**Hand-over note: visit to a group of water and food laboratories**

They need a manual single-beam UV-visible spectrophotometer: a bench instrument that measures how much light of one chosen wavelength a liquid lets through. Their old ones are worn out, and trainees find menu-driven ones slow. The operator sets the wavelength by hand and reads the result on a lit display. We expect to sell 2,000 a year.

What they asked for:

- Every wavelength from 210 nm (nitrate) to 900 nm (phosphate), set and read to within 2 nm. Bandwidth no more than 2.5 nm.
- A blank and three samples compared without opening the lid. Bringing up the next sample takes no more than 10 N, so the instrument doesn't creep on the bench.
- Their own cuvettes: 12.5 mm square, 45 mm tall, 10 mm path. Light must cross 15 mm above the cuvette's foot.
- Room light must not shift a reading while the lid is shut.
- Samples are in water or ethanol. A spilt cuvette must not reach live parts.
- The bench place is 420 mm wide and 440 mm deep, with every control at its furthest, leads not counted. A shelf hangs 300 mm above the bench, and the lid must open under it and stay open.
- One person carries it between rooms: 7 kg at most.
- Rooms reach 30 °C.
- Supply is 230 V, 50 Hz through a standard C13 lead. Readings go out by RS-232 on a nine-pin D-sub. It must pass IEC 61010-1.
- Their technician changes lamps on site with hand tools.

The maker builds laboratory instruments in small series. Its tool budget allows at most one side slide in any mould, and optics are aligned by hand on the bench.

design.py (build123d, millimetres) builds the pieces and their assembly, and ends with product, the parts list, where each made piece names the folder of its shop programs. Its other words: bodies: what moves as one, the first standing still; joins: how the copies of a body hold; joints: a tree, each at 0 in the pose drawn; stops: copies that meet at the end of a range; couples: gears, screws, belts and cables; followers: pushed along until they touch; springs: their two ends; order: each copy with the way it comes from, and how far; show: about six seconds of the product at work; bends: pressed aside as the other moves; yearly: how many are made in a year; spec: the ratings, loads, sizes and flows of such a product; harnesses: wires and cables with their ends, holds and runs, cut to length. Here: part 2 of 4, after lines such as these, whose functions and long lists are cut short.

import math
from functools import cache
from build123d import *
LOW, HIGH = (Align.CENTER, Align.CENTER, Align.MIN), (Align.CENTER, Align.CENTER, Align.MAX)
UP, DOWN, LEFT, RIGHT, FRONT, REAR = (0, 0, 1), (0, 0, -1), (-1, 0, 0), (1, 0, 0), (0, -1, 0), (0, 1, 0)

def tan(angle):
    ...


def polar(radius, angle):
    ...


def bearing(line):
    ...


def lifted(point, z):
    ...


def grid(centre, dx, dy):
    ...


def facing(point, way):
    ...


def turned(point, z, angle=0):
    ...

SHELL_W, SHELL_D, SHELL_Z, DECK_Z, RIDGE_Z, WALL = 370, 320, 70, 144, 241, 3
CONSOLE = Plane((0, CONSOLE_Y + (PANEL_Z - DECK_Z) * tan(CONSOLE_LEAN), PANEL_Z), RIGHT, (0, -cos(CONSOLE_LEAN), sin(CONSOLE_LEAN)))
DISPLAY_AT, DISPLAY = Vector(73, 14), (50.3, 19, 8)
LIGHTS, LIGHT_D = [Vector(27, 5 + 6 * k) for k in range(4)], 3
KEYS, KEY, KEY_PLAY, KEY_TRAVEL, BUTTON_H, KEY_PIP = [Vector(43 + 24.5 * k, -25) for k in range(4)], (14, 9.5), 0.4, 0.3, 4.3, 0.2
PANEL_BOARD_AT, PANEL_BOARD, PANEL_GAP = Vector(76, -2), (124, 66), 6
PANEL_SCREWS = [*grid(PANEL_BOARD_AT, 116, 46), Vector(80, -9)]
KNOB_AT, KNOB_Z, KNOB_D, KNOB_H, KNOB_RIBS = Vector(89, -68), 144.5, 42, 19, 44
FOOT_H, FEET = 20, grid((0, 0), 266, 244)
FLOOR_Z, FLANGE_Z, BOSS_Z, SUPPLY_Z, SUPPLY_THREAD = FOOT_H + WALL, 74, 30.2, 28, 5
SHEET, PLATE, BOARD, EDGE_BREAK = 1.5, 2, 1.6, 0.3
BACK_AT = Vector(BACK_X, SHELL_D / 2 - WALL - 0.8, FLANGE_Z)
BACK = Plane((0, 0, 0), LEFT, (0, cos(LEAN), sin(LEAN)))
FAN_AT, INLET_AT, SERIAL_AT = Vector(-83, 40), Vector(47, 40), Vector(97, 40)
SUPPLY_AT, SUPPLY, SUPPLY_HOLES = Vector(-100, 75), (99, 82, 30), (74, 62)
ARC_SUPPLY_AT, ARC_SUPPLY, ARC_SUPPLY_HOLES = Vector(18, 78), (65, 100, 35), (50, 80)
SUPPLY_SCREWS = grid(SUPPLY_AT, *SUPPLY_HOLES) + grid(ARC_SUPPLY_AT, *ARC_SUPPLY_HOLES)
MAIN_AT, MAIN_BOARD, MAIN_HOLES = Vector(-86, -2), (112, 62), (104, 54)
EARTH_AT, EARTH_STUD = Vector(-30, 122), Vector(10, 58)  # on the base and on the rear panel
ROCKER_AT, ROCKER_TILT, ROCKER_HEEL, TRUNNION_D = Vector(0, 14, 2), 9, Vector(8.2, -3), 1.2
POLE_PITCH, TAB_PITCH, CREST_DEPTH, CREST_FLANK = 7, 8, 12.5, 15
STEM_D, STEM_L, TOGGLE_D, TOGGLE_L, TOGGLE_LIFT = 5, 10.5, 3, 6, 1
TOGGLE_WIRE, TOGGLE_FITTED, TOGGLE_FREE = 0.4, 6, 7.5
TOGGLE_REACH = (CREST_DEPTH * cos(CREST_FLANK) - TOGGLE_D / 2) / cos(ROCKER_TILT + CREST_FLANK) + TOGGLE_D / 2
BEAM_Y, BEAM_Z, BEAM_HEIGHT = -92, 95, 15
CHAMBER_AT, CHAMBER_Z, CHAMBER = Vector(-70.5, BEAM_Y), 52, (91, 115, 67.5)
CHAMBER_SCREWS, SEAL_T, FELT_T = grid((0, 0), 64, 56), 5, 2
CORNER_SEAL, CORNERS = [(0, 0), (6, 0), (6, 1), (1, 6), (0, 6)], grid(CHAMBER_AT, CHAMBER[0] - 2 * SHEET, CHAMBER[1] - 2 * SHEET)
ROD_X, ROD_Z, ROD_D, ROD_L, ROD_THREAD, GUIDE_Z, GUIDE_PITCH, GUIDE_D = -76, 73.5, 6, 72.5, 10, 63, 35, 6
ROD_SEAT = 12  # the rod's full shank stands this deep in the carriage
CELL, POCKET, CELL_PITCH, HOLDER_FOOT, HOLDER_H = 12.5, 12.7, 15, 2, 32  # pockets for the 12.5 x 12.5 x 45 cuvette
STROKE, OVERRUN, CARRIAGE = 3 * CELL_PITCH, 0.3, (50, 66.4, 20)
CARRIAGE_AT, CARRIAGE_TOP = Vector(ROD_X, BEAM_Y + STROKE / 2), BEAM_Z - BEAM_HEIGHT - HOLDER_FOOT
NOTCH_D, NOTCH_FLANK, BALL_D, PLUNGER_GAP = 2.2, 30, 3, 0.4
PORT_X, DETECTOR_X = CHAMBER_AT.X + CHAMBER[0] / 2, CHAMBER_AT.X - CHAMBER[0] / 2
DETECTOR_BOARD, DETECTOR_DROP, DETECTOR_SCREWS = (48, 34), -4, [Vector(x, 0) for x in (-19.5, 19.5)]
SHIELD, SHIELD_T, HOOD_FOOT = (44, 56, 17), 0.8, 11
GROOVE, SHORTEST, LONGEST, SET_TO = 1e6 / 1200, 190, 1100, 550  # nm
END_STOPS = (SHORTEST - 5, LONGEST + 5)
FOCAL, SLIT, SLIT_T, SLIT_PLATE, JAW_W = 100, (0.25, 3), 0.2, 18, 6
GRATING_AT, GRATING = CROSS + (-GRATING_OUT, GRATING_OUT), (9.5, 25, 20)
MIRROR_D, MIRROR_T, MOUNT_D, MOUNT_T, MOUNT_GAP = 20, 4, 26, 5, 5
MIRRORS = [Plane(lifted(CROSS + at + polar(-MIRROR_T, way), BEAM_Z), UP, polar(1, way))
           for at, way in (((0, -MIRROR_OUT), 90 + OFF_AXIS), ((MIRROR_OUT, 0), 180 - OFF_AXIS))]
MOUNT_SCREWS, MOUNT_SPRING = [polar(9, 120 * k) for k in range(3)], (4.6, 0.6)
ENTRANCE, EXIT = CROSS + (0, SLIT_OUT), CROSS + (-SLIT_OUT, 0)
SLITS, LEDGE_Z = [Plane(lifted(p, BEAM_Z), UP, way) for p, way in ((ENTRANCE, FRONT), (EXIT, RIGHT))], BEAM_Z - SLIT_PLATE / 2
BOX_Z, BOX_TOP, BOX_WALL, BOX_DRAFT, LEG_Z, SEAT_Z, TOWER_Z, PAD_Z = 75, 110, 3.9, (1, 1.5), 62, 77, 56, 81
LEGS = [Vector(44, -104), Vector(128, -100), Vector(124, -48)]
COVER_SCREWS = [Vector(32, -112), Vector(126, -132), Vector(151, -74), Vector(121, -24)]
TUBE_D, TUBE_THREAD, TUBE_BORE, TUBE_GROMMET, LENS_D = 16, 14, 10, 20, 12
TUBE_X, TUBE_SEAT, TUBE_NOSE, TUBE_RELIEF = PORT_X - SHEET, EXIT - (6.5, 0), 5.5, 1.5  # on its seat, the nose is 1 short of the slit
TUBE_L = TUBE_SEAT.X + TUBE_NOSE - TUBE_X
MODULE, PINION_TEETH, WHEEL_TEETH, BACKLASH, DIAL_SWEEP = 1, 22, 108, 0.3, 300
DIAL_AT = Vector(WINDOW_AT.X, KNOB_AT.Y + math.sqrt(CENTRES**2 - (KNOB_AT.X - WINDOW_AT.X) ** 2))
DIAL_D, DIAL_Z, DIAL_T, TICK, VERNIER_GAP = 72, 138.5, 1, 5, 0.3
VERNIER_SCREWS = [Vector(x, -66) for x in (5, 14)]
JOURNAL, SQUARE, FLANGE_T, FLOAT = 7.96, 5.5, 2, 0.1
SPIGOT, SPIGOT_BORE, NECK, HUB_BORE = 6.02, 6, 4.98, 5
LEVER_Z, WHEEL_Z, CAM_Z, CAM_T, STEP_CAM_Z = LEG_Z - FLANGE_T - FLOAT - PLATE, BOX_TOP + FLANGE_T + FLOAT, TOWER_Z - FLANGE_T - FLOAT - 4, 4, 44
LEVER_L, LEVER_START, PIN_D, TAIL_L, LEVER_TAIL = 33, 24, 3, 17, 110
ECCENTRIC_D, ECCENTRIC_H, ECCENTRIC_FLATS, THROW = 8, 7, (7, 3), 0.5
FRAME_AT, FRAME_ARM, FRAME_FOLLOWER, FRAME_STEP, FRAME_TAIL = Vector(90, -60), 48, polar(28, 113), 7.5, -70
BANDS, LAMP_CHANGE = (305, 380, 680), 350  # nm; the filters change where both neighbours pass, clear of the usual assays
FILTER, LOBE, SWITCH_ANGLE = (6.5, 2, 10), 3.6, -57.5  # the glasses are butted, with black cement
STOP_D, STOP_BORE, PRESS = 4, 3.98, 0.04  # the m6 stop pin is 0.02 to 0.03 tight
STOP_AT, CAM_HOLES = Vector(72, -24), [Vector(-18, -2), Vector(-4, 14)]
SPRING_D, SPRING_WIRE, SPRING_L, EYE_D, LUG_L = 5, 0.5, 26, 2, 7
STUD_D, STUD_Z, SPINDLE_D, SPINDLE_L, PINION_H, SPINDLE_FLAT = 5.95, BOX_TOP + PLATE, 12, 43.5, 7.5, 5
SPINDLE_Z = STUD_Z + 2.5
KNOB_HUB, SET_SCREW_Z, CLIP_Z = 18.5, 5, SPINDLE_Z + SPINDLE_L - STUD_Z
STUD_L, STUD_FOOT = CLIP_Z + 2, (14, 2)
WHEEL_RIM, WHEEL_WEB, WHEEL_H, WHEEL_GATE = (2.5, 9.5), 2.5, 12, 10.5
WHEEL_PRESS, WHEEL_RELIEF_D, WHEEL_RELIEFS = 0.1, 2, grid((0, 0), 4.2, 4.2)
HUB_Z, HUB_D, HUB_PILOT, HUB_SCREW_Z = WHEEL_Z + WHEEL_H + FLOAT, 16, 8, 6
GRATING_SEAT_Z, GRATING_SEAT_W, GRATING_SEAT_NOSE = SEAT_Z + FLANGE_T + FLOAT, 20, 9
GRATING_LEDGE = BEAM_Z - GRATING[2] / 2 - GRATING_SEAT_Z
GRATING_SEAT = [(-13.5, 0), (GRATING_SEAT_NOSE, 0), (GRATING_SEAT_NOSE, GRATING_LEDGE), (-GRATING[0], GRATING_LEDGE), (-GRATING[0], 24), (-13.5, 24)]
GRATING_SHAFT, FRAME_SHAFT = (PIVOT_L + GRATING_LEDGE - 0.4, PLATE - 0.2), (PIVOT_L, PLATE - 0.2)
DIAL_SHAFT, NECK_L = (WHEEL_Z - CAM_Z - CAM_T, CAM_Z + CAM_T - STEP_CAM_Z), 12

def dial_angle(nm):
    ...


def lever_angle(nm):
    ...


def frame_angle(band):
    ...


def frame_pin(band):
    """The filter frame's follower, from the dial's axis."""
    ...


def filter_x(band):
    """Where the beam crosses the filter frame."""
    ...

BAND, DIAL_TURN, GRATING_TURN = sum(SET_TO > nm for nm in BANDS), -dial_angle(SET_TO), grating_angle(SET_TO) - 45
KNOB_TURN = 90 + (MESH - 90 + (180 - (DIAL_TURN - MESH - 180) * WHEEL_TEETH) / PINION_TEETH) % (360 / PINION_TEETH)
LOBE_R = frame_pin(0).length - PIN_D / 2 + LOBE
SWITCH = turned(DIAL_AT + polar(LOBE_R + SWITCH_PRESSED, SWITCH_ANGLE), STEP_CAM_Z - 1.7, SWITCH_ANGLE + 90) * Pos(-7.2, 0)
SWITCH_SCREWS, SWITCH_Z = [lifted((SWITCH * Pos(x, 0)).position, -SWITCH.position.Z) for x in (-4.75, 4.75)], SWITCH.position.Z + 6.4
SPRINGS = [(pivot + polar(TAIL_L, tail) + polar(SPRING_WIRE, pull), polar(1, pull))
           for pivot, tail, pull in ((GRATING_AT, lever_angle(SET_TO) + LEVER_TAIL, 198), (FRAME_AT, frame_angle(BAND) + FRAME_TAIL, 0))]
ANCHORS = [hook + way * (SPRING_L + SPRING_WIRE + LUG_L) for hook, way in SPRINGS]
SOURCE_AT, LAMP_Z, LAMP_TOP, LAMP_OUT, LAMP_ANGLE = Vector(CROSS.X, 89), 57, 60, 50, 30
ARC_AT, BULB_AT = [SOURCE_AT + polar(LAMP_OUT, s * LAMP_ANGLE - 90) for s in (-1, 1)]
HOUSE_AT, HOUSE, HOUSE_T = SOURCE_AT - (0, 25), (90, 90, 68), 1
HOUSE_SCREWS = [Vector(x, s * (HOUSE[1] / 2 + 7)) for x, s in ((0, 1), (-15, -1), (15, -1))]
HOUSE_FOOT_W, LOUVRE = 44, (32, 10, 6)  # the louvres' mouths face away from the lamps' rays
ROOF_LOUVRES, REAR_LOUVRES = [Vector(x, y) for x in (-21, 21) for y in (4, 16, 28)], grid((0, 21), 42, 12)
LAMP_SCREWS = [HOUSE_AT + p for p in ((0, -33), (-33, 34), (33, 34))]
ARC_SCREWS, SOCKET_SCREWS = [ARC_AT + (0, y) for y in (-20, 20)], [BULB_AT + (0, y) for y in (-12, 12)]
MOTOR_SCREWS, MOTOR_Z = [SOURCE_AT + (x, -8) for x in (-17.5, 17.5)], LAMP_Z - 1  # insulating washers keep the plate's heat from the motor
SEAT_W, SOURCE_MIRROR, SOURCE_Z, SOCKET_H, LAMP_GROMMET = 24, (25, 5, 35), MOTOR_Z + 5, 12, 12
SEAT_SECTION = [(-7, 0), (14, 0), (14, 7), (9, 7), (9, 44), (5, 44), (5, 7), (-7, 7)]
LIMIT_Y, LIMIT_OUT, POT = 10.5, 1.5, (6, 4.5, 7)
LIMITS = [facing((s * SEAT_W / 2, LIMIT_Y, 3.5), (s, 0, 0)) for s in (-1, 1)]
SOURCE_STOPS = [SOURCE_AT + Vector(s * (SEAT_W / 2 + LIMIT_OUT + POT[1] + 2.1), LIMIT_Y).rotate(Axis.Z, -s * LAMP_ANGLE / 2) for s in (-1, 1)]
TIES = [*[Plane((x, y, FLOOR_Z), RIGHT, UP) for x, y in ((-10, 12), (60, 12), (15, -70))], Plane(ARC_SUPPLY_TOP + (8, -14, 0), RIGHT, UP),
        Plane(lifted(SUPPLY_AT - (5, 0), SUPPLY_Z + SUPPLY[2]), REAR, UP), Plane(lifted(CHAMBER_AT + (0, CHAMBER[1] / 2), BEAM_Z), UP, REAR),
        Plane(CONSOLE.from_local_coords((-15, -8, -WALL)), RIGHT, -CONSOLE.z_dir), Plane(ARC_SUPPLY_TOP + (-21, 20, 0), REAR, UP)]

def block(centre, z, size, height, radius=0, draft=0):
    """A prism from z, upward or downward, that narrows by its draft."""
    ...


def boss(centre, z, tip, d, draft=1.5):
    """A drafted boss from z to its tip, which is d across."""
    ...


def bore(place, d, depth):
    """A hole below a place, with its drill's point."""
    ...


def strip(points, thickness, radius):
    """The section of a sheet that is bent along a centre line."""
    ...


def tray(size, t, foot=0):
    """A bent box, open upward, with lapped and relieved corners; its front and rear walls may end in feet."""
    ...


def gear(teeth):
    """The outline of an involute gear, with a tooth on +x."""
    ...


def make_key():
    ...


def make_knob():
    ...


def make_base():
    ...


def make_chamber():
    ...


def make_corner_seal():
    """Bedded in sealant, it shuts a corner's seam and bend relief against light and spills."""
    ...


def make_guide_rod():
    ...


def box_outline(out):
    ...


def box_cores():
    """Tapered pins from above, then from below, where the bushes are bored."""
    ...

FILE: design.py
def box_casting(stock=0):
    with BuildPart() as box:
        with BuildSketch(Plane.XY.offset(BOX_Z)):
            add(box_outline(BOX_WALL + (BEAM_Z - BOX_Z) * tan(BOX_DRAFT[0])))
        extrude(amount=BOX_TOP + stock - BOX_Z, taper=BOX_DRAFT[0])
        with BuildSketch(Plane.XY.offset(BOX_TOP + 1)):
            add(box_outline((BOX_TOP + 1 - BEAM_Z) * tan(BOX_DRAFT[1])))
        extrude(amount=BOX_Z + WALL - BOX_TOP - 1, taper=BOX_DRAFT[1], mode=Mode.SUBTRACT)
        fillet(box.faces().filter_by(Plane.XY).sort_by(Axis.Z)[1].edges(), 1)
        for p, size in ((TUBE_SEAT + (2, 0), (6, 22)), (EXIT, (2, 26)), (ENTRANCE, (26, 2))):  # pads for the lens tube and the slits
            add(block(p, BOX_Z, size, BOX_TOP + stock - BOX_Z, draft=1))
        add([boss(p, BOX_Z, BOX_TOP + stock, d, 1) for p, d in [(DIAL_AT, 18), (STOP_AT, 7)] + [(p, 6) for p in COVER_SCREWS]])
        add([boss(p, BOX_Z, z - stock, d) for points, z, d in (([GRATING_AT, FRAME_AT], LEG_Z, 18), (LEGS, LEG_Z, 9), (ANCHORS, LEVER_Z + PLATE, 7)) for p in points])
        add(boss(DIAL_AT, BOX_Z, TOWER_Z - stock, 18.2))
        add(SWITCH * Pos(0, 0, -SWITCH.position.Z) * block((0, 0), BOX_Z, (16.5, 6.6), SWITCH_Z - stock - BOX_Z, 3, 1))
        add(box_cores(), mode=Mode.SUBTRACT)
    return box.part


def make_optical_box():
    with BuildPart() as box:
        add(box_casting())
        with Locations(GRATING_AT, FRAME_AT, DIAL_AT):
            Hole(6)
        with Locations(lifted(GRATING_AT, SEAT_Z), lifted(FRAME_AT, SEAT_Z)):
            Cylinder(9, 2, align=LOW, mode=Mode.SUBTRACT)
        for m in MIRRORS:  # upright pads for the mirrors' springs
            add(turned(m.origin + m.z_dir * (4 - MOUNT_T - MOUNT_GAP), PAD_Z - BEAM_Z, bearing(m.z_dir)) * block((0, 0), 0, (8, 30), 30, 3), mode=Mode.SUBTRACT)
        for slit in SLITS:  # each slit stands on the ledge of an upright seat
            add(turned(slit.origin + slit.z_dir * 4, LEDGE_Z - BEAM_Z, bearing(slit.z_dir)) * block((0, 0), 0, (8, SLIT_PLATE + 6), 30, 3), mode=Mode.SUBTRACT)
        add(block(TUBE_SEAT - (2, 0), LEDGE_Z, (4, 24), 30), mode=Mode.SUBTRACT)
        holes = [(turned(p, BOX_TOP), 3, 9) for p in COVER_SCREWS] + [(turned(STOP_AT, BOX_TOP), STOP_BORE, 11)]
        holes += [(facing(lifted(p, LEG_Z), DOWN), 4, 11) for p in LEGS] + [(facing(lifted(p, SWITCH_Z), DOWN), 2, 8) for p in SWITCH_SCREWS]
        holes += [(facing(lifted(p, LEVER_Z + PLATE), DOWN), 3, 9) for p in ANCHORS]
        holes += [(m.location * Pos(lifted(p, -MOUNT_T - 3)), 3.2, 8) for m in MIRRORS for p in MOUNT_SCREWS]
        holes += [(facing(lifted(ENTRANCE + (0, 5), BEAM_Z), REAR), 6, 7), (facing(lifted(EXIT - (8, 0), BEAM_Z), LEFT), TUBE_THREAD, 10)]
        add([bore(*hole) for hole in holes], mode=Mode.SUBTRACT)
    return box.part


def make_box_cover():
    with BuildPart() as cover:
        with BuildSketch():
            add(box_outline(BOX_WALL + 2.5))
            with Locations(DIAL_AT):
                Circle(13)
        extrude(amount=PLATE)
        for points, d in ((COVER_SCREWS, 3.4), ([DIAL_AT], 17), ([STOP_AT], 4.2), ([KNOB_AT], 4.1), ([DIAL_AT + p for p in VERNIER_SCREWS], 3)):
            with Locations(*points):
                Hole(d / 2)
    return cover.part


def make_slit_plate():
    with BuildPart() as plate:
        with BuildSketch():
            Rectangle(SLIT_PLATE, SLIT_PLATE)
            Rectangle(SLIT[1], 1.5, mode=Mode.SUBTRACT)
        extrude(amount=SLIT_T)
    return plate.part


def make_slit_jaw():
    """Two are bonded on a slit plate, against a feeler gauge and square with its lower edge."""
    return block((0, 0), 0, (SLIT_PLATE, JAW_W), SLIT_T)


def make_mirror_mount():
    with BuildPart() as mount:
        Cylinder(MOUNT_D / 2, MOUNT_T, align=HIGH)
        with Locations(*MOUNT_SCREWS):
            Hole(1.5)
    return mount.part


def make_lens_tube():
    with BuildPart() as tube:
        Cylinder(TUBE_D / 2, TUBE_L - TUBE_NOSE, align=LOW)
        Cylinder(TUBE_THREAD / 2, TUBE_L, align=LOW)
        chamfer(tube.edges().group_by(Axis.Z)[-1], 0.6)
        with Locations((0, 0, TUBE_L - TUBE_NOSE)):  # thread relief
            Cylinder(TUBE_D / 2, TUBE_RELIEF, align=LOW, mode=Mode.SUBTRACT)
            Cylinder(TUBE_THREAD / 2 - 0.7, TUBE_RELIEF, align=LOW)
        Hole(TUBE_BORE / 2)
        Cylinder(LENS_D / 2 + 0.05, 4, align=LOW, mode=Mode.SUBTRACT)
    return tube.part


def shaft(length, below):
    """A journal over a tapped spigot, on which a lever or cam is pressed."""
    with BuildPart() as part:
        Cylinder(JOURNAL / 2, length, align=LOW)
        Cylinder(SPIGOT / 2, below, align=HIGH)
        chamfer(part.edges().group_by(Axis.Z)[0], 0.3)
        add(bore(facing((0, 0, -below), DOWN), 3, 8), mode=Mode.SUBTRACT)
    return part.part


def make_grating_shaft():
    with BuildPart() as part:
        add(shaft(*GRATING_SHAFT))
        chamfer(part.edges().group_by(Axis.Z)[-1], 0.3)
    return part.part


def make_frame_shaft():
    length, below = FRAME_SHAFT
    with BuildPart() as part:
        add(stepped([(JOURNAL, 0, length), (12, length, length + 2)]))
        Box(SQUARE, SQUARE, below, align=HIGH)
        add(bore(facing((0, 0, -below), DOWN), 3, 8), mode=Mode.SUBTRACT)
    return part.part


def make_dial_shaft():
    """The wheel drives it by a square; the dial's hub is set on the round neck above."""
    with BuildPart() as part:
        add(shaft(*DIAL_SHAFT))
        with Locations((0, 0, DIAL_SHAFT[0])):
            Box(SQUARE, SQUARE, HUB_Z - WHEEL_Z, align=LOW)
            Cylinder(NECK / 2, HUB_Z - WHEEL_Z + NECK_L, align=LOW)
        chamfer(part.edges().group_by(Axis.Z)[-1], 0.3)
    return part.part


def square_hole():
    return block((0, 0), 0, (SQUARE + 0.1, SQUARE + 0.1), WHEEL_H)


def make_grating_seat():
    """The grating stands on its ledge. It is turned on the shaft to zero the wavelength, and locked by a set screw."""
    with BuildPart() as seat:
        with BuildSketch(Plane.XZ):
            Polygon(*GRATING_SEAT, align=None)
        extrude(amount=GRATING_SEAT_W / 2, both=True)
        Hole(4, GRATING_LEDGE)
        add(bore(facing((GRATING_SEAT_NOSE, 0, GRATING_LEDGE / 2), RIGHT), 3, GRATING_SEAT_NOSE), mode=Mode.SUBTRACT)
    return seat.part


def make_grating_lever():
    with BuildPart() as lever:
        with BuildSketch():
            Circle(7)
            SlotCenterPoint((LEVER_L / 2, 0), (LEVER_L, 0), 8)
            SlotCenterPoint(polar(TAIL_L / 2, LEVER_TAIL), polar(TAIL_L, LEVER_TAIL), 6)
        extrude(amount=PLATE)
        for p, d in (((0, 0), SPIGOT_BORE), ((LEVER_L, THROW), 3), (polar(TAIL_L, LEVER_TAIL), EYE_D)):
            with Locations(p):
                Hole(d / 2)
    return lever.part


def make_span_eccentric():
    """The cam's hardened, greased follower. Turned on its screw, it trims the lever's length, and so the span, by 1.5% each way."""
    across, high = ECCENTRIC_FLATS
    with BuildPart() as eccentric:
        Cylinder(ECCENTRIC_D / 2, ECCENTRIC_H, align=HIGH)
        with GridLocations(across + 2, 0, 2, 1):
            Box(2, ECCENTRIC_D, high, align=HIGH, mode=Mode.SUBTRACT)
        with Locations((0, THROW)):
            Hole(1.55)
    return eccentric.part


def make_filter_frame():
    middle, beam = (filter_x(0) + filter_x(3)) / 2, BEAM_Z - LEVER_Z
    with BuildPart() as frame:
        with BuildSketch(Plane.YZ.offset(middle)):
            add(strip([(FRAME_ARM - 10, PLATE / 2), (FRAME_ARM - PLATE / 2, PLATE / 2), (FRAME_ARM - PLATE / 2, beam + 8)], PLATE, PLATE))
        extrude(amount=16, both=True)
        with BuildSketch():
            Circle(7)
            Polygon((-4, 0), (4, 0), (middle + 6, FRAME_ARM - 9), (middle - 6, FRAME_ARM - 9), align=None)
            SlotCenterPoint(FRAME_FOLLOWER / 2, FRAME_FOLLOWER, 8)
            SlotCenterPoint(polar(TAIL_L / 2, FRAME_TAIL), polar(TAIL_L, FRAME_TAIL), 6)
        extrude(amount=PLATE)
        add(square_hole(), mode=Mode.SUBTRACT)
        with Locations((middle, FRAME_ARM, beam)):
            Box(25, 3 * PLATE, 7, mode=Mode.SUBTRACT)
        for p, d in ((FRAME_FOLLOWER, PIN_D - PRESS), (polar(TAIL_L, FRAME_TAIL), EYE_D)):
            with Locations(p):
                Hole(d / 2, PLATE)
    return frame.part


def make_spring_lug():
    with BuildPart() as lug:
        with BuildSketch():
            SlotCenterPoint((LUG_L / 2, 0), (LUG_L, 0), 6)
            Circle(4)
        extrude(amount=PLATE)
        Hole(1.7)
        with Locations((LUG_L, 0)):
            Hole(EYE_D / 2)
    return lug.part


def follower(nm):
    """The middle of the lever's follower at a wavelength, as the cam sees it."""
    return (GRATING_AT + polar(LEVER_L, lever_angle(nm)) - DIAL_AT).rotate(Axis.Z, dial_angle(nm))


def cam_point(nm):
    return follower(nm) + (follower(nm + 1) - follower(nm - 1)).normalized().rotate(Axis.Z, 90) * (ECCENTRIC_D / 2)


def make_wavelength_cam(stock=0):
    flank = [cam_point(nm) for nm in range(SHORTEST - 70, LONGEST + 21, 25)]
    with BuildPart() as cam:
        with BuildSketch():
            with BuildLine():
                for k in range(0, len(flank) - 1, 2):
                    ThreePointArc(*flank[k:k + 3])
                Line(flank[-1], flank[0])
            make_face()
            if stock:
                offset(amount=stock)
        extrude(amount=CAM_T)
        Hole(SPIGOT_BORE / 2)
        with Locations(*CAM_HOLES):  # they hold it for milling, and in step with the shaft's square for pressing
            Hole(2.75)
    return cam.part


def make_filter_cam():
    """One step for each band, and a lobe that trips the lamp switch."""
    turns, hub = [dial_angle(nm) for nm in (SHORTEST, *BANDS, LONGEST)], CAM_Z - STEP_CAM_Z
    steps = [(frame_pin(k).length - PIN_D / 2, bearing(frame_pin(k)) + turns[k] + (3 if k else -4), bearing(frame_pin(k)) + turns[k + 1] + (-4 if k < 3 else 5)) for k in range(4)]
    steps.append((LOBE_R, 360 + SWITCH_ANGLE - 1.5, 360 + SWITCH_ANGLE + dial_angle(LAMP_CHANGE) - 1.5))
    with BuildPart() as cam:
        with BuildSketch():
            with BuildLine():
                for (r, start, end), (r_next, start_next, _) in zip(steps, steps[1:] + steps[:1]):
                    CenterArc((0, 0), r, start, end - start)
                    Line(polar(r, end), polar(r_next, start_next))
            make_face()
        extrude(amount=3)
        add(boss((0, 0), 3, hub, 11))
        add(boss(CAM_HOLES[0], 3, hub + 3, 5.2, 1))  # the wavelength cam drives it by this peg
        add([boss(CAM_HOLES[0], hub + 3, 2, 2.4), boss((0, 0), hub, 0, SPIGOT_BORE + 0.1, 0.5)], mode=Mode.SUBTRACT)
        add(boss(follower(SET_TO), 3, 0, 8), mode=Mode.SUBTRACT)  # the way to the eccentric's screw
    return cam.part


def make_dial_wheel():
    """Pressed on the square down to its shoulder, it drives the dial shaft without play and carries it on the upper bush."""
    stop, (low, top) = STOP_AT - DIAL_AT, WHEEL_RIM
    clear = math.degrees(math.asin(STOP_D / 2 / stop.length)) - dial_angle(END_STOPS[0])
    with BuildPart() as wheel:
        with BuildSketch(Plane.XY.offset(low)):
            add(gear(WHEEL_TEETH))
        extrude(amount=top - low)
        with Locations((0, 0, low)):
            Cylinder(MODULE * WHEEL_TEETH / 2 - 4, top - low - WHEEL_WEB, align=LOW, mode=Mode.SUBTRACT)
        add([boss((0, 0), top - WHEEL_WEB, 0, 11.5, 1), boss((0, 0), top, WHEEL_H, 12, 1), boss((WHEEL_GATE, 0), top, WHEEL_H, 2.5)])
        with BuildSketch(Plane.XZ.rotated((0, 0, bearing(stop) - clear))):  # lug that meets the stop pin at both ends
            Polygon(*[(stop.length + x, z) for x, z in ((-1.2, low), (1.2, low), (1.3, top - WHEEL_WEB), (-1.3, top - WHEEL_WEB))], align=None)
        revolve(axis=-Axis.Z, revolution_arc=360 - DIAL_SWEEP - 2 * clear)
        add([block((0, 0), 0, [SQUARE - WHEEL_PRESS] * 2, WHEEL_H), boss((0, 0), WHEEL_H, 7, 8, 1)], mode=Mode.SUBTRACT)
        with Locations(*WHEEL_RELIEFS):  # round corners keep the hub from cracking
            Hole(WHEEL_RELIEF_D / 2)
        chamfer(wheel.faces().sort_by(Axis.Z)[0].inner_wires()[0].edges(), 0.5)
    return wheel.part


def dial_ticks():
    """The ends of each line of the wavelength scale."""
    return [[polar(r, dial_angle(nm) - 90) for r in (DIAL_D / 2 + 0.1, DIAL_D / 2 - (5 if nm % 50 == 0 else 3.5 if nm % 10 == 0 else 2.5))]
            for nm in range(SHORTEST, LONGEST + 1, TICK)]


def vernier_ticks():
    return [[polar(DIAL_D / 2 + VERNIER_GAP + r, dial_angle(SHORTEST + (2 * TICK - 1) * k) - 90) for r in (-0.1, 3 if k else 5)] for k in range(TICK + 1)]


def engraving(ticks):
    with BuildPart() as lines:
        with BuildSketch(Plane.XY.offset(DIAL_T)):
            add([turned((a + b) / 2, 0, bearing(a)) * Face.make_rect((a - b).length, 0.2) for a, b in ticks])
        extrude(amount=-0.3)
    return lines.part


def make_dial():
    with BuildPart() as dial:
        add(sleeve(DIAL_D, HUB_PILOT + 0.1, DIAL_T))
        add(engraving(dial_ticks()), mode=Mode.SUBTRACT)
    return dial.part


def make_dial_hub():
    """With its set screw eased, the dial is turned to read a known line."""
    top = DIAL_Z - HUB_Z
    with BuildPart() as hub:
        add(stepped([(HUB_D, 0, top), (HUB_PILOT, top, top + DIAL_T)], HUB_BORE))
        add(bore(facing((HUB_D / 2, 0, HUB_SCREW_Z), RIGHT), 3, HUB_D / 2), mode=Mode.SUBTRACT)
    return hub.part


def make_vernier():
    """The index stands on the monochromator, level with the dial, and reads it to 1 nm without parallax."""
    top, foot, leg = DIAL_T / 2, STUD_Z - DIAL_Z + DIAL_T / 2, -MODULE * WHEEL_TEETH / 2 - 4
    with BuildPart() as vernier:
        with BuildSketch(Plane.YZ.offset(-7)):
            add(strip([(3 - DIAL_D / 2, top), (leg, top), (leg, foot), (leg - 14, foot)], DIAL_T, DIAL_T))
        extrude(amount=26)
        Hole(DIAL_D / 2 + VERNIER_GAP)
        with Locations(*VERNIER_SCREWS):
            Hole(1.7)
        add(engraving(vernier_ticks()), mode=Mode.SUBTRACT)
    return vernier.part


def make_knob_stud():
    with BuildPart() as stud:
        Cylinder(STUD_D / 2, STUD_L, align=LOW)
        chamfer(stud.edges().group_by(Axis.Z)[-1], 0.5)
        Cylinder(STUD_FOOT[0] / 2, STUD_FOOT[1], align=LOW)
        with Locations((0, 0, CLIP_Z)):  # groove for the DIN 6799 clip
            Cylinder(STUD_D, 0.75, align=LOW, mode=Mode.SUBTRACT)
            Cylinder(2, 0.75, align=LOW)
        add(bore(facing((0, 0, 0), DOWN), 4, 9), mode=Mode.SUBTRACT)
    return stud.part


def make_knob_spindle():
    with BuildPart() as spindle:
        with BuildSketch():
            add(gear(PINION_TEETH))
        extrude(amount=PINION_H)
        Cylinder(SPINDLE_D / 2, SPINDLE_L, align=LOW)
        Hole(3)
        with Locations((SPINDLE_FLAT + 2, 0, KNOB_Z - SPINDLE_Z)):
            Box(4, SPINDLE_D, KNOB_H, align=LOW, mode=Mode.SUBTRACT)
    return spindle.part


def lamp_plate_holes():
    tapped = [HOUSE_AT + p for p in HOUSE_SCREWS] + ARC_SCREWS + SOCKET_SCREWS + MOTOR_SCREWS
    return [(tapped, 3), (SOURCE_STOPS, 4.2), (LAMP_SCREWS, 4.5), ([SOURCE_AT], 9.5), ([ARC_AT], 18), ([BULB_AT], LAMP_GROMMET)]


def make_lamp_plate():
    with BuildPart() as plate:
        add(block((0, 0), 0, (HOUSE[0] + 2, HOUSE[1] + 2 * HOOD_FOOT + 1), LAMP_TOP - LAMP_Z, 3))
        for points, d in lamp_plate_holes():
            with Locations(*[p - HOUSE_AT for p in points]):
                Hole(d / 2)
        with BuildSketch(), Locations((0, 10)), GridLocations(40, 0, 2, 1):  # air comes in past the motor, behind the lamps
            SlotOverall(30, 4)
        extrude(amount=LAMP_TOP - LAMP_Z, mode=Mode.SUBTRACT)
    return plate.part


def lamp_hood():
    """Its feet are narrow, so that it lifts past the dial wheel."""
    length, width, height = HOUSE
    with BuildPart() as hood:
        add(tray(HOUSE, HOUSE_T, HOOD_FOOT))
        with Locations((0, 0, height)), GridLocations(HOUSE_FOOT_W + length, width - 2 * HOUSE_T + 20, 2, 2):
            Box(length, 20.2, 2.5 * HOUSE_T, align=HIGH, mode=Mode.SUBTRACT)
        with Locations(*HOUSE_SCREWS):
            Hole(1.7)
        add(bore(facing((0, -width / 2, LAMP_TOP + height - BEAM_Z), FRONT), 10, HOUSE_T), mode=Mode.SUBTRACT)
    return hood.part


def louvre():
    length, width, height = LOUVRE
    with BuildPart() as form:
        with BuildSketch(Plane.YZ):
            Polygon((-width / 2, 0), (width / 2, 0), (-width / 2, height), align=None)
        extrude(amount=length, both=True)
        for s in (-1, 1):
            split(bisect_by=Plane((s * length / 2, 0, 0), z_dir=(s, 0, 1)), keep=Keep.BOTTOM)
    return form.part


def make_lamp_cover():
    """The fan draws air through its louvres and over the mirror; the lamps stand out of the draught."""
    places = [Plane(p, LEFT, DOWN) for p in ROOF_LOUVRES] + [Plane((p.X, HOUSE[1] / 2, p.Y), RIGHT, REAR) for p in REAR_LOUVRES]
    form = louvre()
    with BuildPart() as cover:
        add(lamp_hood())
        add([place * form for place in places])
        add([place.offset(-HOUSE_T) * form for place in places], mode=Mode.SUBTRACT)
    return cover.part


def make_source_seat():
    with BuildPart() as seat:
        with BuildSketch(Plane.YZ):
            Polygon(*SEAT_SECTION, align=None)
        extrude(amount=SEAT_W / 2, both=True)
        Hole(2.5, 7)
        add([bore(facing((-SEAT_W / 2, 0, 3), LEFT), 3, SEAT_W / 2), *[bore(place, 3, 9) for place in LIMITS]], mode=Mode.SUBTRACT)
    return seat.part


def sleeve(outer, inner, length):
    with BuildPart() as part:
        Cylinder(outer / 2, length, align=LOW)
        Hole(inner / 2)
    return part.part


def make_lever_spring():
    """An extension spring; its coil is drawn as a sleeve"""
    with BuildPart() as spring:
        with BuildSketch(Plane.XZ), Locations((0, SPRING_L / 2)):  # a hook at each end
            SlotOverall(SPRING_L + SPRING_WIRE, SPRING_D - 0.1, rotation=90)
            offset(amount=0.1 - SPRING_WIRE, mode=Mode.SUBTRACT)
        extrude(amount=SPRING_WIRE / 2, both=True)
        with Locations((0, 0, 4)):
            add(sleeve(SPRING_D, SPRING_D - 2 * SPRING_WIRE, SPRING_L - 8))
    return spring.part


def make_mount_spring():
    """A compression spring at its fitted length; its coil is drawn as a sleeve"""
    return sleeve(MOUNT_SPRING[0], MOUNT_SPRING[0] - 2 * MOUNT_SPRING[1], MOUNT_GAP)


def board(centre, size, holes):
    with BuildPart() as part:
        add(block(centre, 0, size, BOARD, 2))
        with Locations(*holes):
            Hole(1.6)
    return part.part


def make_main_board():
    return board((0, 0), MAIN_BOARD, grid((0, 0), *MAIN_HOLES))


def make_display_board():
    with BuildPart() as part:
        add(board(PANEL_BOARD_AT, PANEL_BOARD, PANEL_SCREWS))
        with Locations(*KEYS), GridLocations(0, 9, 1, 2):  # for the switches' pegs
            Hole(1)
    return part.part


def make_detector_board():
    return board((0, DETECTOR_DROP), DETECTOR_BOARD, DETECTOR_SCREWS)


# Bought parts


@cache
def pan_screw(d, length):
    across, high = {2: (4, 1.6), 3: (5.6, 2.4), 4: (8, 3.1), 5: (9.5, 3.7)}[d]
    with BuildPart() as screw:
        Cylinder(across / 2, high, align=LOW)
        fillet(screw.edges().group_by(Axis.Z)[-1], high / 2)
        Cylinder(d / 2, length, align=HIGH)
        with Locations((0, 0, high)):
            for angle in (0, 90):
                Box(d, d / 5, high / 2, rotation=(0, 0, angle), align=HIGH, mode=Mode.SUBTRACT)
    return screw.part


@cache
def sunk_screw(length):
    with BuildPart() as screw:
        Cone(1.5, 3.36, 1.86, align=HIGH)
        Cylinder(1.5, length, align=HIGH)
        with BuildSketch():
            RegularPolygon(1, 6, major_radius=False)
        extrude(amount=-1.1, mode=Mode.SUBTRACT)
    return screw.part


@cache
def nut(d, length=0):
    flats, high = {3: (5.5, 2.4), 4: (7, 3.2)}[d]
    with BuildPart() as part:
        with BuildSketch():
            RegularPolygon(flats / 2, 6, major_radius=False)
            Circle(d / 2, mode=Mode.SUBTRACT)
        extrude(amount=length or high)
    return part.part


def stepped(steps, hole=0):
    """A round part from its (diameter, from, to) steps."""
    with BuildPart() as part:
        for d, low, high in steps:
            with Locations((0, 0, low)):
                Cylinder(d / 2, high - low, align=LOW)
        if hole:
            Hole(hole / 2)
    return part.part


def make_foot():
    with BuildPart() as foot:
        Cone(10.5, 12.5, FOOT_H, align=HIGH)
        fillet(foot.edges().group_by(Axis.Z)[0], 3)
        Hole(2.65)
        with Locations((0, 0, -5.6)):
            Cylinder(5.5, FOOT_H, align=HIGH, mode=Mode.SUBTRACT)
    return foot.part


def grommet(hole, opening, panel, bead=2):
    return stepped([(hole + 4, 0, 2), (hole, -panel, 0), (hole + 2 * bead, -panel - 2, -panel)], opening)


def make_jack_post():
    with BuildPart() as post:
        with BuildSketch():
            RegularPolygon(2.4, 6, major_radius=False)
        extrude(amount=5)
        Cylinder(1.5, 6, align=HIGH)
        with Locations((0, 0, 5)):
            Hole(1.4, 4)
    return post.part


def make_clip():
    with BuildPart() as clip:
        add(sleeve(9, 4, 0.7))
        with Locations((0, 3)):
            Box(3.3, 6, 2, mode=Mode.SUBTRACT)
    return clip.part


def make_plunger():
    with BuildPart() as plunger:
        Cylinder(2.5, 12, align=HIGH)
        Cylinder(BALL_D / 2 + 0.05, 7, align=HIGH, mode=Mode.SUBTRACT)
        with Locations((0, 0, -12)):
            Box(5, 0.8, 0.9, align=LOW, mode=Mode.SUBTRACT)
    return plunger.part


def make_plunger_ball():
    with BuildPart() as ball, Locations((0, 0, -0.6)):
        Sphere(BALL_D / 2)
    return ball.part


def make_cuvette():
    with BuildPart() as cuvette:
        Box(CELL, CELL, 45, align=LOW)
        with Locations((0, 0, 1.25)):
            Box(10, 10, 45, align=LOW, mode=Mode.SUBTRACT)
    return cuvette.part


def concave_mirror(d, thickness, focal):
    with BuildPart() as mirror:
        with BuildSketch(Plane.XZ):
            with BuildLine():
                rim = (d / 2, thickness + d**2 / 16 / focal)
                Polyline((0, thickness), (0, 0), (d / 2, 0), rim)
                TangentArc((0, thickness), rim, tangent=(1, 0))
            make_face()
        revolve(axis=Axis.Z)
    return mirror.part


def make_lens():
    with BuildPart() as lens:
        with BuildSketch(Plane.XZ):
            with BuildLine():
                Polyline((0, 3), (0, 0), (LENS_D / 2, 0), (LENS_D / 2, 1.9))
                TangentArc((0, 3), (LENS_D / 2, 1.9), tangent=(1, 0))
            make_face()
        revolve(axis=Axis.Z)
    return lens.part


def make_deuterium_lamp():
    with BuildPart() as lamp:
        add(stepped([(30, 0, 60), (16, -6, 0)]))
        fillet(lamp.edges().group_by(Axis.Z)[-1], 10)
        with BuildSketch():
            SlotOverall(50, 32, rotation=90)
        extrude(amount=2)
        with Locations(*[p - ARC_AT for p in ARC_SCREWS]):
            Hole(1.6, 2)
    return lamp.part


def make_lamp_socket():
    with BuildPart() as socket:
        Cylinder(8.5, 11, align=LOW)
        with BuildSketch():
            SlotOverall(31, 8, rotation=90)
        extrude(amount=1)
        with Locations(*[p - BULB_AT for p in SOCKET_SCREWS]):
            Hole(1.6, 1)
        with Locations((-2, 0, 11), (2, 0, 11)):  # G4
            Hole(0.35, 8)
    return socket.part


def make_tungsten_lamp():
    with BuildPart() as lamp:
        Cylinder(4.5, 22, align=LOW)
        fillet(lamp.edges().group_by(Axis.Z)[-1], 3.5)
        with Locations((-2, 0), (2, 0)):
            Cylinder(0.35, 7.5, align=HIGH)
    return lamp.part


def make_motor():
    with BuildPart() as motor:
        with Locations((0, -8)):
            Cylinder(14, 19, align=HIGH)
        with BuildSketch(), Locations((0, -8)):
            SlotOverall(42, 7)
        extrude(amount=-0.8)
        with Locations((0, -18, -1.5)):
            Box(14.6, 14, 16.5, align=HIGH)
        Cylinder(4.5, 1.5, align=LOW)
        Hole(2.55, 6)
        with Locations(*[p - SOURCE_AT for p in MOTOR_SCREWS]):
            Hole(2.1, 1)
    return motor.part


def make_motor_shaft():
    with BuildPart() as spindle:
        add(stepped([(5, -5.5, 10)]))
        with Locations((-3.5, 0, 4), (3.5, 0, 4)):
            Box(4, 6, 6, align=LOW, mode=Mode.SUBTRACT)
    return spindle.part


def make_switch_case():
    with BuildPart() as case:
        add(block((0, 2.2), 0, (19.8, 10.2), 6.4))
        with Locations((-8, -6.1, 3.2), (0.8, -6.1, 3.2), (8, -6.1, 3.2)):
            Box(0.5, 6.4, 3.2)
        with Locations((-8.6, 7.6, 3.2)):
            Cylinder(0.65, 3.8, mode=Mode.SUBTRACT)
        with Locations((-4.75, 0), (4.75, 0)):
            Hole(1.175)
    return case.part


def make_switch_lever():
    with BuildPart() as lever:
        Cylinder(0.6, 3.6)
        with Locations((8, 0)):
            Box(16, 0.3, 3.6)
        with Locations((15.5, 1)):
            Box(1, 2, 3.6)
        with Locations((16, 3.4)):
            Cylinder(2.4, 3)
    return lever.part


def make_key_switch():
    with BuildPart() as body:
        Box(12, 12, 3.5, align=LOW)
        with Locations((0, 0, 3.5)):
            Hole(3.5, 0.8 + KEY_TRAVEL)
    return body.part


def segments():
    """Four slanted seven-segment digits, each with its point."""
    with BuildSketch() as digits, GridLocations(12.7, 0, 4, 1):
        with Locations(*[(y * tan(8), y) for y in (-6.4, 0, 6.4)]):
            SlotOverall(5, 1.3)
        with Locations(*[(x + y * tan(8), y) for x in (-3.3, 3.3) for y in (-3.2, 3.2)]):
            SlotOverall(5.4, 1.3, rotation=82)
        with Locations((4.8, -6.4)):
            Circle(0.7)
    return digits.sketch


def make_display_digits():
    with BuildPart() as digits:
        Box(DISPLAY[0], DISPLAY[1], DISPLAY[2] - 1, align=LOW)
        extrude(segments(), amount=DISPLAY[2], dir=UP)
    return digits.part


def make_display_face():
    with BuildPart() as face:
        with BuildSketch(Plane.XY.offset(DISPLAY[2])):
            Rectangle(*DISPLAY[:2])
            add(segments(), mode=Mode.SUBTRACT)
        extrude(amount=-1)
    return face.part


def make_supply():
    with BuildPart() as supply:
        Box(*SUPPLY, align=LOW)
        with Locations((SUPPLY[0] / 2 - 8.5, 0, 17)):  # the terminals stand on this step
            Box(17, SUPPLY[1], SUPPLY[2], align=LOW, mode=Mode.SUBTRACT)
        with Locations(*grid((0, 0), *SUPPLY_HOLES)):
            Cylinder(1.5, SUPPLY_THREAD + 1, align=LOW, mode=Mode.SUBTRACT)
    return supply.part


def make_deuterium_supply():
    with BuildPart() as supply:
        Box(*ARC_SUPPLY, align=LOW)
        with Locations((0, ARC_SUPPLY[1] / 2 - 7, 17)):  # the mains terminals stand on this step
            Box(ARC_SUPPLY[0], 14, ARC_SUPPLY[2], align=LOW, mode=Mode.SUBTRACT)
        with Locations(*grid((0, 0), *ARC_SUPPLY_HOLES)):
            Cylinder(1.5, SUPPLY_THREAD + 1, align=LOW, mode=Mode.SUBTRACT)
    return supply.part


def switch_well():
    """The rocker's room, about its axis; a ledge at each end stops its heel."""
    ledge = ROCKER_HEEL.rotate(Axis.Z, -ROCKER_TILT).Y
    half = [(7, -CREST_DEPTH - 7 * tan(CREST_FLANK)), (7, ledge), (9.6, ledge), (9.6, 1)]
    with BuildPart() as well:
        with BuildSketch(Plane.XZ):
            Polygon((0, -CREST_DEPTH), *half, *[(-x, z) for x, z in half[::-1]], align=None)
        extrude(amount=6.5, both=True)
        Cylinder(TRUNNION_D / 2 + 0.03, 15.4, rotation=(90, 0, 0))
    return well.part


def make_inlet():
    with BuildPart() as inlet:
        with BuildSketch():
            RectangleRounded(31, 51.5, 2)
            SlotOverall(50, 10)
        extrude(amount=3)
        add(block((0, 0), 0, (27.1, 47.1), -24, 2.3))
        with BuildSketch(Plane.XY.offset(3)), Locations((0, -13.5)):
            Polygon((-12.3, -8.3), (12.3, -8.3), (12.3, 3.3), (7.3, 8.3), (-7.3, 8.3), (-12.3, 3.3), align=None)
        extrude(amount=-16.5, mode=Mode.SUBTRACT)
        with Locations((-7, -15.5, -14), (7, -15.5, -14), (0, -11.5, -14)):
            Box(2, 4, 15.5, align=LOW)
        with Locations(*[lifted(p, -24) for p in (Vector(-7, -15.5), Vector(7, -15.5), Vector(0, -11.5), *grid((0, ROCKER_AT.Y), TAB_PITCH, POLE_PITCH))]):
            Box(0.8, 4.8, 8, align=HIGH)
        with Locations(ROCKER_AT):
            add(switch_well(), mode=Mode.SUBTRACT)
        with Locations((-20, 0, 3), (20, 0, 3)):
            CounterSinkHole(1.7, 3.4, 3, 90)
    return inlet.part

def make_rocker():
    with BuildPart() as rocker:
        with BuildSketch(Plane.XZ):
            Polygon((-8.8, 3.2), (0, 1.8), (8.8, 3.2), ROCKER_HEEL, (-ROCKER_HEEL.X, ROCKER_HEEL.Y), align=None)
        extrude(amount=6.3, both=True)
        Cylinder(TRUNNION_D / 2, 15, rotation=(90, 0, 0))
        Cylinder(STEM_D / 2, STEM_L, align=HIGH)  # the stem guides the plunger and seats its spring
        with Locations((0, 0, TOGGLE_L + TOGGLE_FITTED - TOGGLE_REACH)):
            Cylinder(TOGGLE_D / 2 + 0.05, STEM_L, align=HIGH, mode=Mode.SUBTRACT)
    return rocker.part


def make_rocker_plunger():
    """Its tail guides the spring, and ends the lift on the floor of the stem's bore."""
    with BuildPart() as plunger:
        add(stepped([(TOGGLE_D, TOGGLE_D / 2, TOGGLE_L), (2, TOGGLE_L, TOGGLE_L + TOGGLE_FITTED - TOGGLE_LIFT)]))
        with Locations((0, 0, TOGGLE_D / 2)):
            Sphere(TOGGLE_D / 2, arc_size2=0, align=HIGH)
    return plunger.part


def make_rocker_spring():
    """A compression spring at its fitted length; its coil is drawn as a sleeve"""
    return sleeve(TOGGLE_D, TOGGLE_D - 2 * TOGGLE_WIRE, TOGGLE_FITTED)


def make_serial_port():
    with BuildPart() as port:
        add([block((0, 0), 0, (30.8, 12.5), 1, 1), block((0, 0), 1, (17, 8.4), 6, 2.5), block((0, 0), 0, (19, 10.6), -5, 2)])
        add(block((0, 0), 2, (16, 7.4), 6, 2), mode=Mode.SUBTRACT)
        with Locations((-12.5, 0), (12.5, 0)):
            Hole(1.55)
    return port.part


def make_fan_frame():
    with BuildPart() as frame:
        add(block((0, 0), 0, (60, 60), 15, 4))
        Hole(28.5)
        Cylinder(14.5, 2.4, align=LOW)
        with PolarLocations(21, 3, 90):
            Box(16, 3.8, 2.4, align=LOW)
        with GridLocations(50, 50, 2, 2):
            Hole(2.15)
    return frame.part


def make_fan_rotor():
    with BuildPart() as rotor:
        add(stepped([(29, 2.8, 14.5)]))
        with Locations((0, 0, 8.7)), PolarLocations(19.5, 7):
            Box(15, 14, 1, rotation=(40, 0, 0))
    return rotor.part


def make_tie_mount():
    with BuildPart() as mount:
        Box(19, 19, 1.5, align=LOW)
        Box(5, 9, 4.5, align=LOW)
        with Locations((0, 0, 1.5)):
            Box(3, 9, 1.8, align=LOW, mode=Mode.SUBTRACT)
    return mount.part


PANEL = CONSOLE.offset(-WALL - PANEL_GAP).location  # the display board's face
REAR_PANEL, LEFT_WALL = Pos(BACK_AT) * BACK.location, Plane.YZ.offset(DETECTOR_X).location
ROCKER = REAR_PANEL * Location(INLET_AT + ROCKER_AT, (0, -ROCKER_TILT, 0))
TOGGLE = ROCKER * Pos(0, 0, -TOGGLE_REACH)
GUIDES = [Vector(ROD_X + s * GUIDE_PITCH / 2, CHAMBER_AT.Y, GUIDE_Z) for s in (-1, 1)]
ROD_END = CARRIAGE_AT.Y - CARRIAGE[1] / 2 + ROD_SEAT
LEVER, FRAME = turned(GRATING_AT, LEVER_Z, lever_angle(SET_TO)), turned(FRAME_AT, LEVER_Z, frame_angle(BAND))
SOURCE, KNOB = turned(SOURCE_AT, SOURCE_Z, LAMP_ANGLE / 2), turned(KNOB_AT, KNOB_Z, KNOB_TURN)
SEAT, HUB = turned(GRATING_AT, GRATING_SEAT_Z, GRATING_TURN), turned(DIAL_AT, HUB_Z, 180)
SHAFT_ENDS = [facing(lifted(p, z), DOWN) for p, z in ((GRATING_AT, LEVER_Z), (FRAME_AT, LEVER_Z), (DIAL_AT, STEP_CAM_Z))]
BUSHES = [place for p, low, high in ((GRATING_AT, LEG_Z, SEAT_Z), (FRAME_AT, LEG_Z, SEAT_Z), (DIAL_AT, TOWER_Z, BOX_TOP))
          for place in (facing(lifted(p, low), DOWN), turned(p, high))]
FILTER_SEAT = FRAME * Pos((filter_x(1) + filter_x(3)) / 2, FRAME_ARM + FILTER[1] / 2, BEAM_Z - LEVER_Z)

if __name__ == "__main__":
    m3x5, m3x6, m3x8, m3x12, m4x8, m4x12 = [pan_screw(*size) for size in ((3, 5), (3, 6), (3, 8), (3, 12), (4, 8), (4, 12))]
    foot, key, key_switch, button = make_foot(), make_key(), make_key_switch(), stepped([(6.8, 2.7, BUTTON_H)])
    bush, washer, standoff = stepped([(12, -6, 0), (16, 0, FLANGE_T)], 8), sleeve(9, 3.2, 0.8), sleeve(4.2, 3, 10)
    guide_rod, cuvette, slit, mount, tie_mount = make_guide_rod(), make_cuvette(), make_slit_plate(), make_mirror_mount(), make_tie_mount()
    mirror, mount_spring, lever_spring = concave_mirror(MIRROR_D, MIRROR_T, FOCAL), make_mount_spring(), make_lever_spring()
    hinge_pin, lug, light_pipe = stepped([(PIN_D, 0, 12)]), make_spring_lug(), stepped([(LIGHT_D, -7, 0)])
    lock_washer, set_screw, pot = sleeve(7.6, 4.1, 0.9), stepped([(3, -5, 0)]), stepped([(POT[0], 0, POT[1]), (3, -POT[2], 0)])
    panel_spacer, socket_spacer, glass = nut(3, PANEL_GAP), sleeve(6, 3.2, SOCKET_H), block((0, 0), -FILTER[2] / 2, FILTER, FILTER[2])
    assembly = Compound(children=[
        Pos() * make_base(),  # Base-1
        *[turned(p, FOOT_H) * foot for p in FEET],  # Foot
        *[facing(lifted(p, FOOT_H - 5.6), DOWN) * pan_screw(5, 12) for p in FEET],  # Foot screw
        turned(SUPPLY_AT, SUPPLY_Z) * make_supply(),  # Supply-1
        turned(ARC_SUPPLY_AT, SUPPLY_Z) * make_deuterium_supply(),  # Deuterium supply-1
        *[facing(lifted(p, FOOT_H), DOWN) * m3x12 for p in SUPPLY_SCREWS],  # Supply screw
        turned(EARTH_AT, BOSS_Z - 2) * lock_washer,  # Earth lock washer-1
        turned(EARTH_AT, BOSS_Z - 1.1) * m4x8,  # Earth screw-1
        turned(MAIN_AT, BOSS_Z) * make_main_board(),  # Main board-1
        *[turned(p, BOSS_Z + BOARD) * m3x8 for p in grid(MAIN_AT, *MAIN_HOLES)],  # Board screw
        *[place * tie_mount for place in TIES],  # Tie mount
        Pos() * make_optical_box(),  # Optical box-1
        *[facing(lifted(p, LEG_Z - 6), DOWN) * m4x12 for p in LEGS],  # Box screw
        *[place * bush for place in BUSHES],  # Bush
        *[place * slit for place in SLITS],  # Slit plate
        *[place.location * Pos(0, s * (SLIT[0] + JAW_W) / 2, SLIT_T) * make_slit_jaw() for place in SLITS for s in (-1, 1)],  # Slit jaw
        *[m.location * mount for m in MIRRORS],  # Mirror mount
        *[m.location * mirror for m in MIRRORS],  # Concave mirror
        *[m.location * Pos(lifted(p, -MOUNT_T - MOUNT_GAP)) * mount_spring for m in MIRRORS for p in MOUNT_SCREWS],  # Mount spring
        *[m.location * facing(lifted(p, p.X * tan(BOX_DRAFT[0]) - MOUNT_T - MOUNT_GAP - BOX_WALL + 0.68), DOWN) * m3x12 for m in MIRRORS for p in MOUNT_SCREWS],  # Mount screw, thread lock
        turned(GRATING_AT, LEVER_Z + PLATE, GRATING_TURN) * make_grating_shaft(),  # Grating shaft-1
        SEAT * make_grating_seat(),  # Grating seat-1
        SEAT * facing((JOURNAL / 2 + 5, 0, GRATING_LEDGE / 2), RIGHT) * set_screw,  # Zero screw, thread lock-1
        turned(GRATING_AT, BEAM_Z, GRATING_TURN) * block((-GRATING[0] / 2, 0), -GRATING[2] / 2, GRATING, GRATING[2]),  # Grating-1
        LEVER * make_grating_lever(),  # Grating lever-1
        LEVER * Pos(LEVER_L, 0) * make_span_eccentric(),  # Span eccentric-1
        LEVER * facing((LEVER_L, THROW, -ECCENTRIC_H), DOWN) * pan_screw(3, 10),  # Span screw, thread lock-1
        FRAME * Pos(0, 0, PLATE) * make_frame_shaft(),  # Frame shaft-1
        FRAME * make_filter_frame(),  # Filter frame-1
        FRAME * turned(FRAME_FOLLOWER, PLATE - 16) * stepped([(PIN_D, 0, 16)]),  # Frame pin-1
        FILTER_SEAT * Pos(-FILTER[0], 0) * glass,  # Violet filter-1
        FILTER_SEAT * glass,  # Yellow filter-1
        FILTER_SEAT * Pos(FILTER[0], 0) * glass,  # Red filter-1
        turned(DIAL_AT, CAM_Z + CAM_T, DIAL_TURN) * make_dial_shaft(),  # Dial shaft-1
        turned(DIAL_AT, CAM_Z, DIAL_TURN) * make_wavelength_cam(),  # Wavelength cam-1
        turned(DIAL_AT, STEP_CAM_Z, DIAL_TURN) * make_filter_cam(),  # Filter cam-1
        turned(DIAL_AT, WHEEL_Z, DIAL_TURN) * make_dial_wheel(),  # Dial wheel-1
        turned(DIAL_AT, DIAL_Z, DIAL_TURN) * make_dial(),  # Dial-1
        HUB * make_dial_hub(),  # Dial hub-1
        HUB * facing((NECK / 2 + 5, 0, HUB_SCREW_Z), RIGHT) * set_screw,  # Dial screw, thread lock-1
        turned(DIAL_AT, DIAL_Z) * make_vernier(),  # Vernier-1
        *[turned(DIAL_AT + p, STUD_Z + DIAL_T) * m3x5 for p in VERNIER_SCREWS],  # Vernier screw, thread lock
        *[place * washer for place in SHAFT_ENDS],  # Shaft washer
        *[place * Pos(0, 0, 0.8) * m3x6 for place in SHAFT_ENDS],  # Shaft screw, thread lock
        turned(STOP_AT, BOX_TOP - 8) * stepped([(STOP_D, 0, 16)]),  # Stop pin-1
        *[turned(p, LEVER_Z, bearing(-way)) * lug for p, (hook, way) in zip(ANCHORS, SPRINGS)],  # Spring lug
        *[facing(lifted(p, LEVER_Z), DOWN) * m3x8 for p in ANCHORS],  # Lug screw
        *[Plane(lifted(hook, LEVER_Z + PLATE / 2), UP, way) * lever_spring for hook, way in SPRINGS],  # Lever spring
        SWITCH * make_switch_case(),  # Lamp switch-1
        SWITCH * Location((-8.6, 7.6, 3.2), (0, 0, 12.5)) * make_switch_lever(),  # Switch lever-1
        *[facing(lifted(p, SWITCH.position.Z), DOWN) * pan_screw(2, 12) for p in SWITCH_SCREWS],  # Switch screw
        Pos(0, 0, BOX_TOP) * make_box_cover(),  # Box cover-1
        *[turned(p, STUD_Z) * m3x8 for p in COVER_SCREWS],  # Cover screw
        turned(KNOB_AT, STUD_Z) * make_knob_stud(),  # Knob stud-1
        facing(lifted(KNOB_AT, BOX_TOP), DOWN) * m4x8,  # Stud screw, thread lock-1
        turned(KNOB_AT, SPINDLE_Z - 0.5) * sleeve(12, 6.4, 0.5),  # Wave washer-1
        turned(KNOB_AT, SPINDLE_Z, KNOB_TURN) * make_knob_spindle(),  # Knob spindle-1
        turned(KNOB_AT, SPINDLE_Z + SPINDLE_L) * make_clip(),  # Spindle clip-1
        KNOB * make_knob(),  # Wavelength knob-1
        KNOB * facing((KNOB_HUB / 2, 0, SET_SCREW_Z), RIGHT) * stepped([(4, -4, 0)], 3),  # Knob insert-1
        KNOB * facing((SPINDLE_FLAT + 5, 0, SET_SCREW_Z), RIGHT) * set_screw,  # Knob screw-1
        facing((TUBE_X, BEAM_Y, BEAM_Z), RIGHT) * make_lens_tube(),  # Lens tube-1
        facing((TUBE_X + 4, BEAM_Y, BEAM_Z), LEFT) * make_lens(),  # Lens-1
        turned(HOUSE_AT, LAMP_Z) * make_lamp_plate(),  # Lamp plate-1
        *[turned(p, LAMP_TOP) * m4x8 for p in LAMP_SCREWS],  # Plate screw
        turned(ARC_AT, LAMP_TOP) * make_deuterium_lamp(),  # Deuterium lamp-1
        *[turned(p, LAMP_TOP + 2) * m3x5 for p in ARC_SCREWS],  # Lamp screw
        turned(BULB_AT, LAMP_TOP) * grommet(LAMP_GROMMET, 8, LAMP_TOP - LAMP_Z, 0.7),  # Lamp grommet-1
        *[turned(p, LAMP_TOP) * socket_spacer for p in SOCKET_SCREWS],  # Socket spacer
        turned(BULB_AT, LAMP_TOP + SOCKET_H) * make_lamp_socket(),  # Lamp socket-1
        *[turned(p, LAMP_TOP + SOCKET_H + 1) * pan_screw(3, 16) for p in SOCKET_SCREWS],  # Socket screw
        turned(BULB_AT, LAMP_TOP + SOCKET_H + 11) * make_tungsten_lamp(),  # Tungsten lamp-1
        turned(SOURCE_AT, MOTOR_Z) * make_motor(),  # Mirror motor-1
        SOURCE * Pos(0, 0, MOTOR_Z - SOURCE_Z) * make_motor_shaft(),  # Motor shaft-1
        *[facing(lifted(p, z), DOWN) * sleeve(7, 3.2, 1) for z in (LAMP_Z, MOTOR_Z - 0.8) for p in MOTOR_SCREWS],  # Motor washer
        *[facing(lifted(p, MOTOR_Z - 1.8), DOWN) * m3x6 for p in MOTOR_SCREWS],  # Motor screw, thread lock
        SOURCE * make_source_seat(),  # Source seat-1
        SOURCE * facing((-1.5, 0, 3), LEFT) * Pos(0, 0, 10) * stepped([(3, -10, 0)]),  # Seat screw, thread lock-1
        *[SOURCE * place * Pos(0, 0, LIMIT_OUT) * pot for place in LIMITS],  # Limit magnet, thread lock
        SOURCE * facing((0, SOURCE_MIRROR[1], BEAM_Z - SOURCE_Z), FRONT) * concave_mirror(*SOURCE_MIRROR),  # Source mirror-1
        *[turned(p, LAMP_Z) * standoff for p in SOURCE_STOPS],  # Mirror stop
        turned(HOUSE_AT, LAMP_TOP + HOUSE[2]) * Rot(0, 180, 0) * make_lamp_cover(),  # Lamp cover-1
        *[turned(HOUSE_AT + p, LAMP_TOP + HOUSE_T) * m3x5 for p in HOUSE_SCREWS],  # Lamp cover screw
        turned(CHAMBER_AT, CHAMBER_Z) * make_chamber(),  # Chamber-1
        *[turned(p, CHAMBER_Z + SHEET, angle) * make_corner_seal() for p, angle in zip(CORNERS, (0, 90, 270, 180))],  # Corner seal
        *[turned(CHAMBER_AT + p, CHAMBER_Z + SHEET) * m4x8 for p in CHAMBER_SCREWS],  # Chamber screw
        facing((ROD_X, BEAM_Y, CHAMBER_Z), DOWN) * stepped([(6.4, -0.9, 0), (8.7, 0, 2)], 5),  # Plunger nut-1
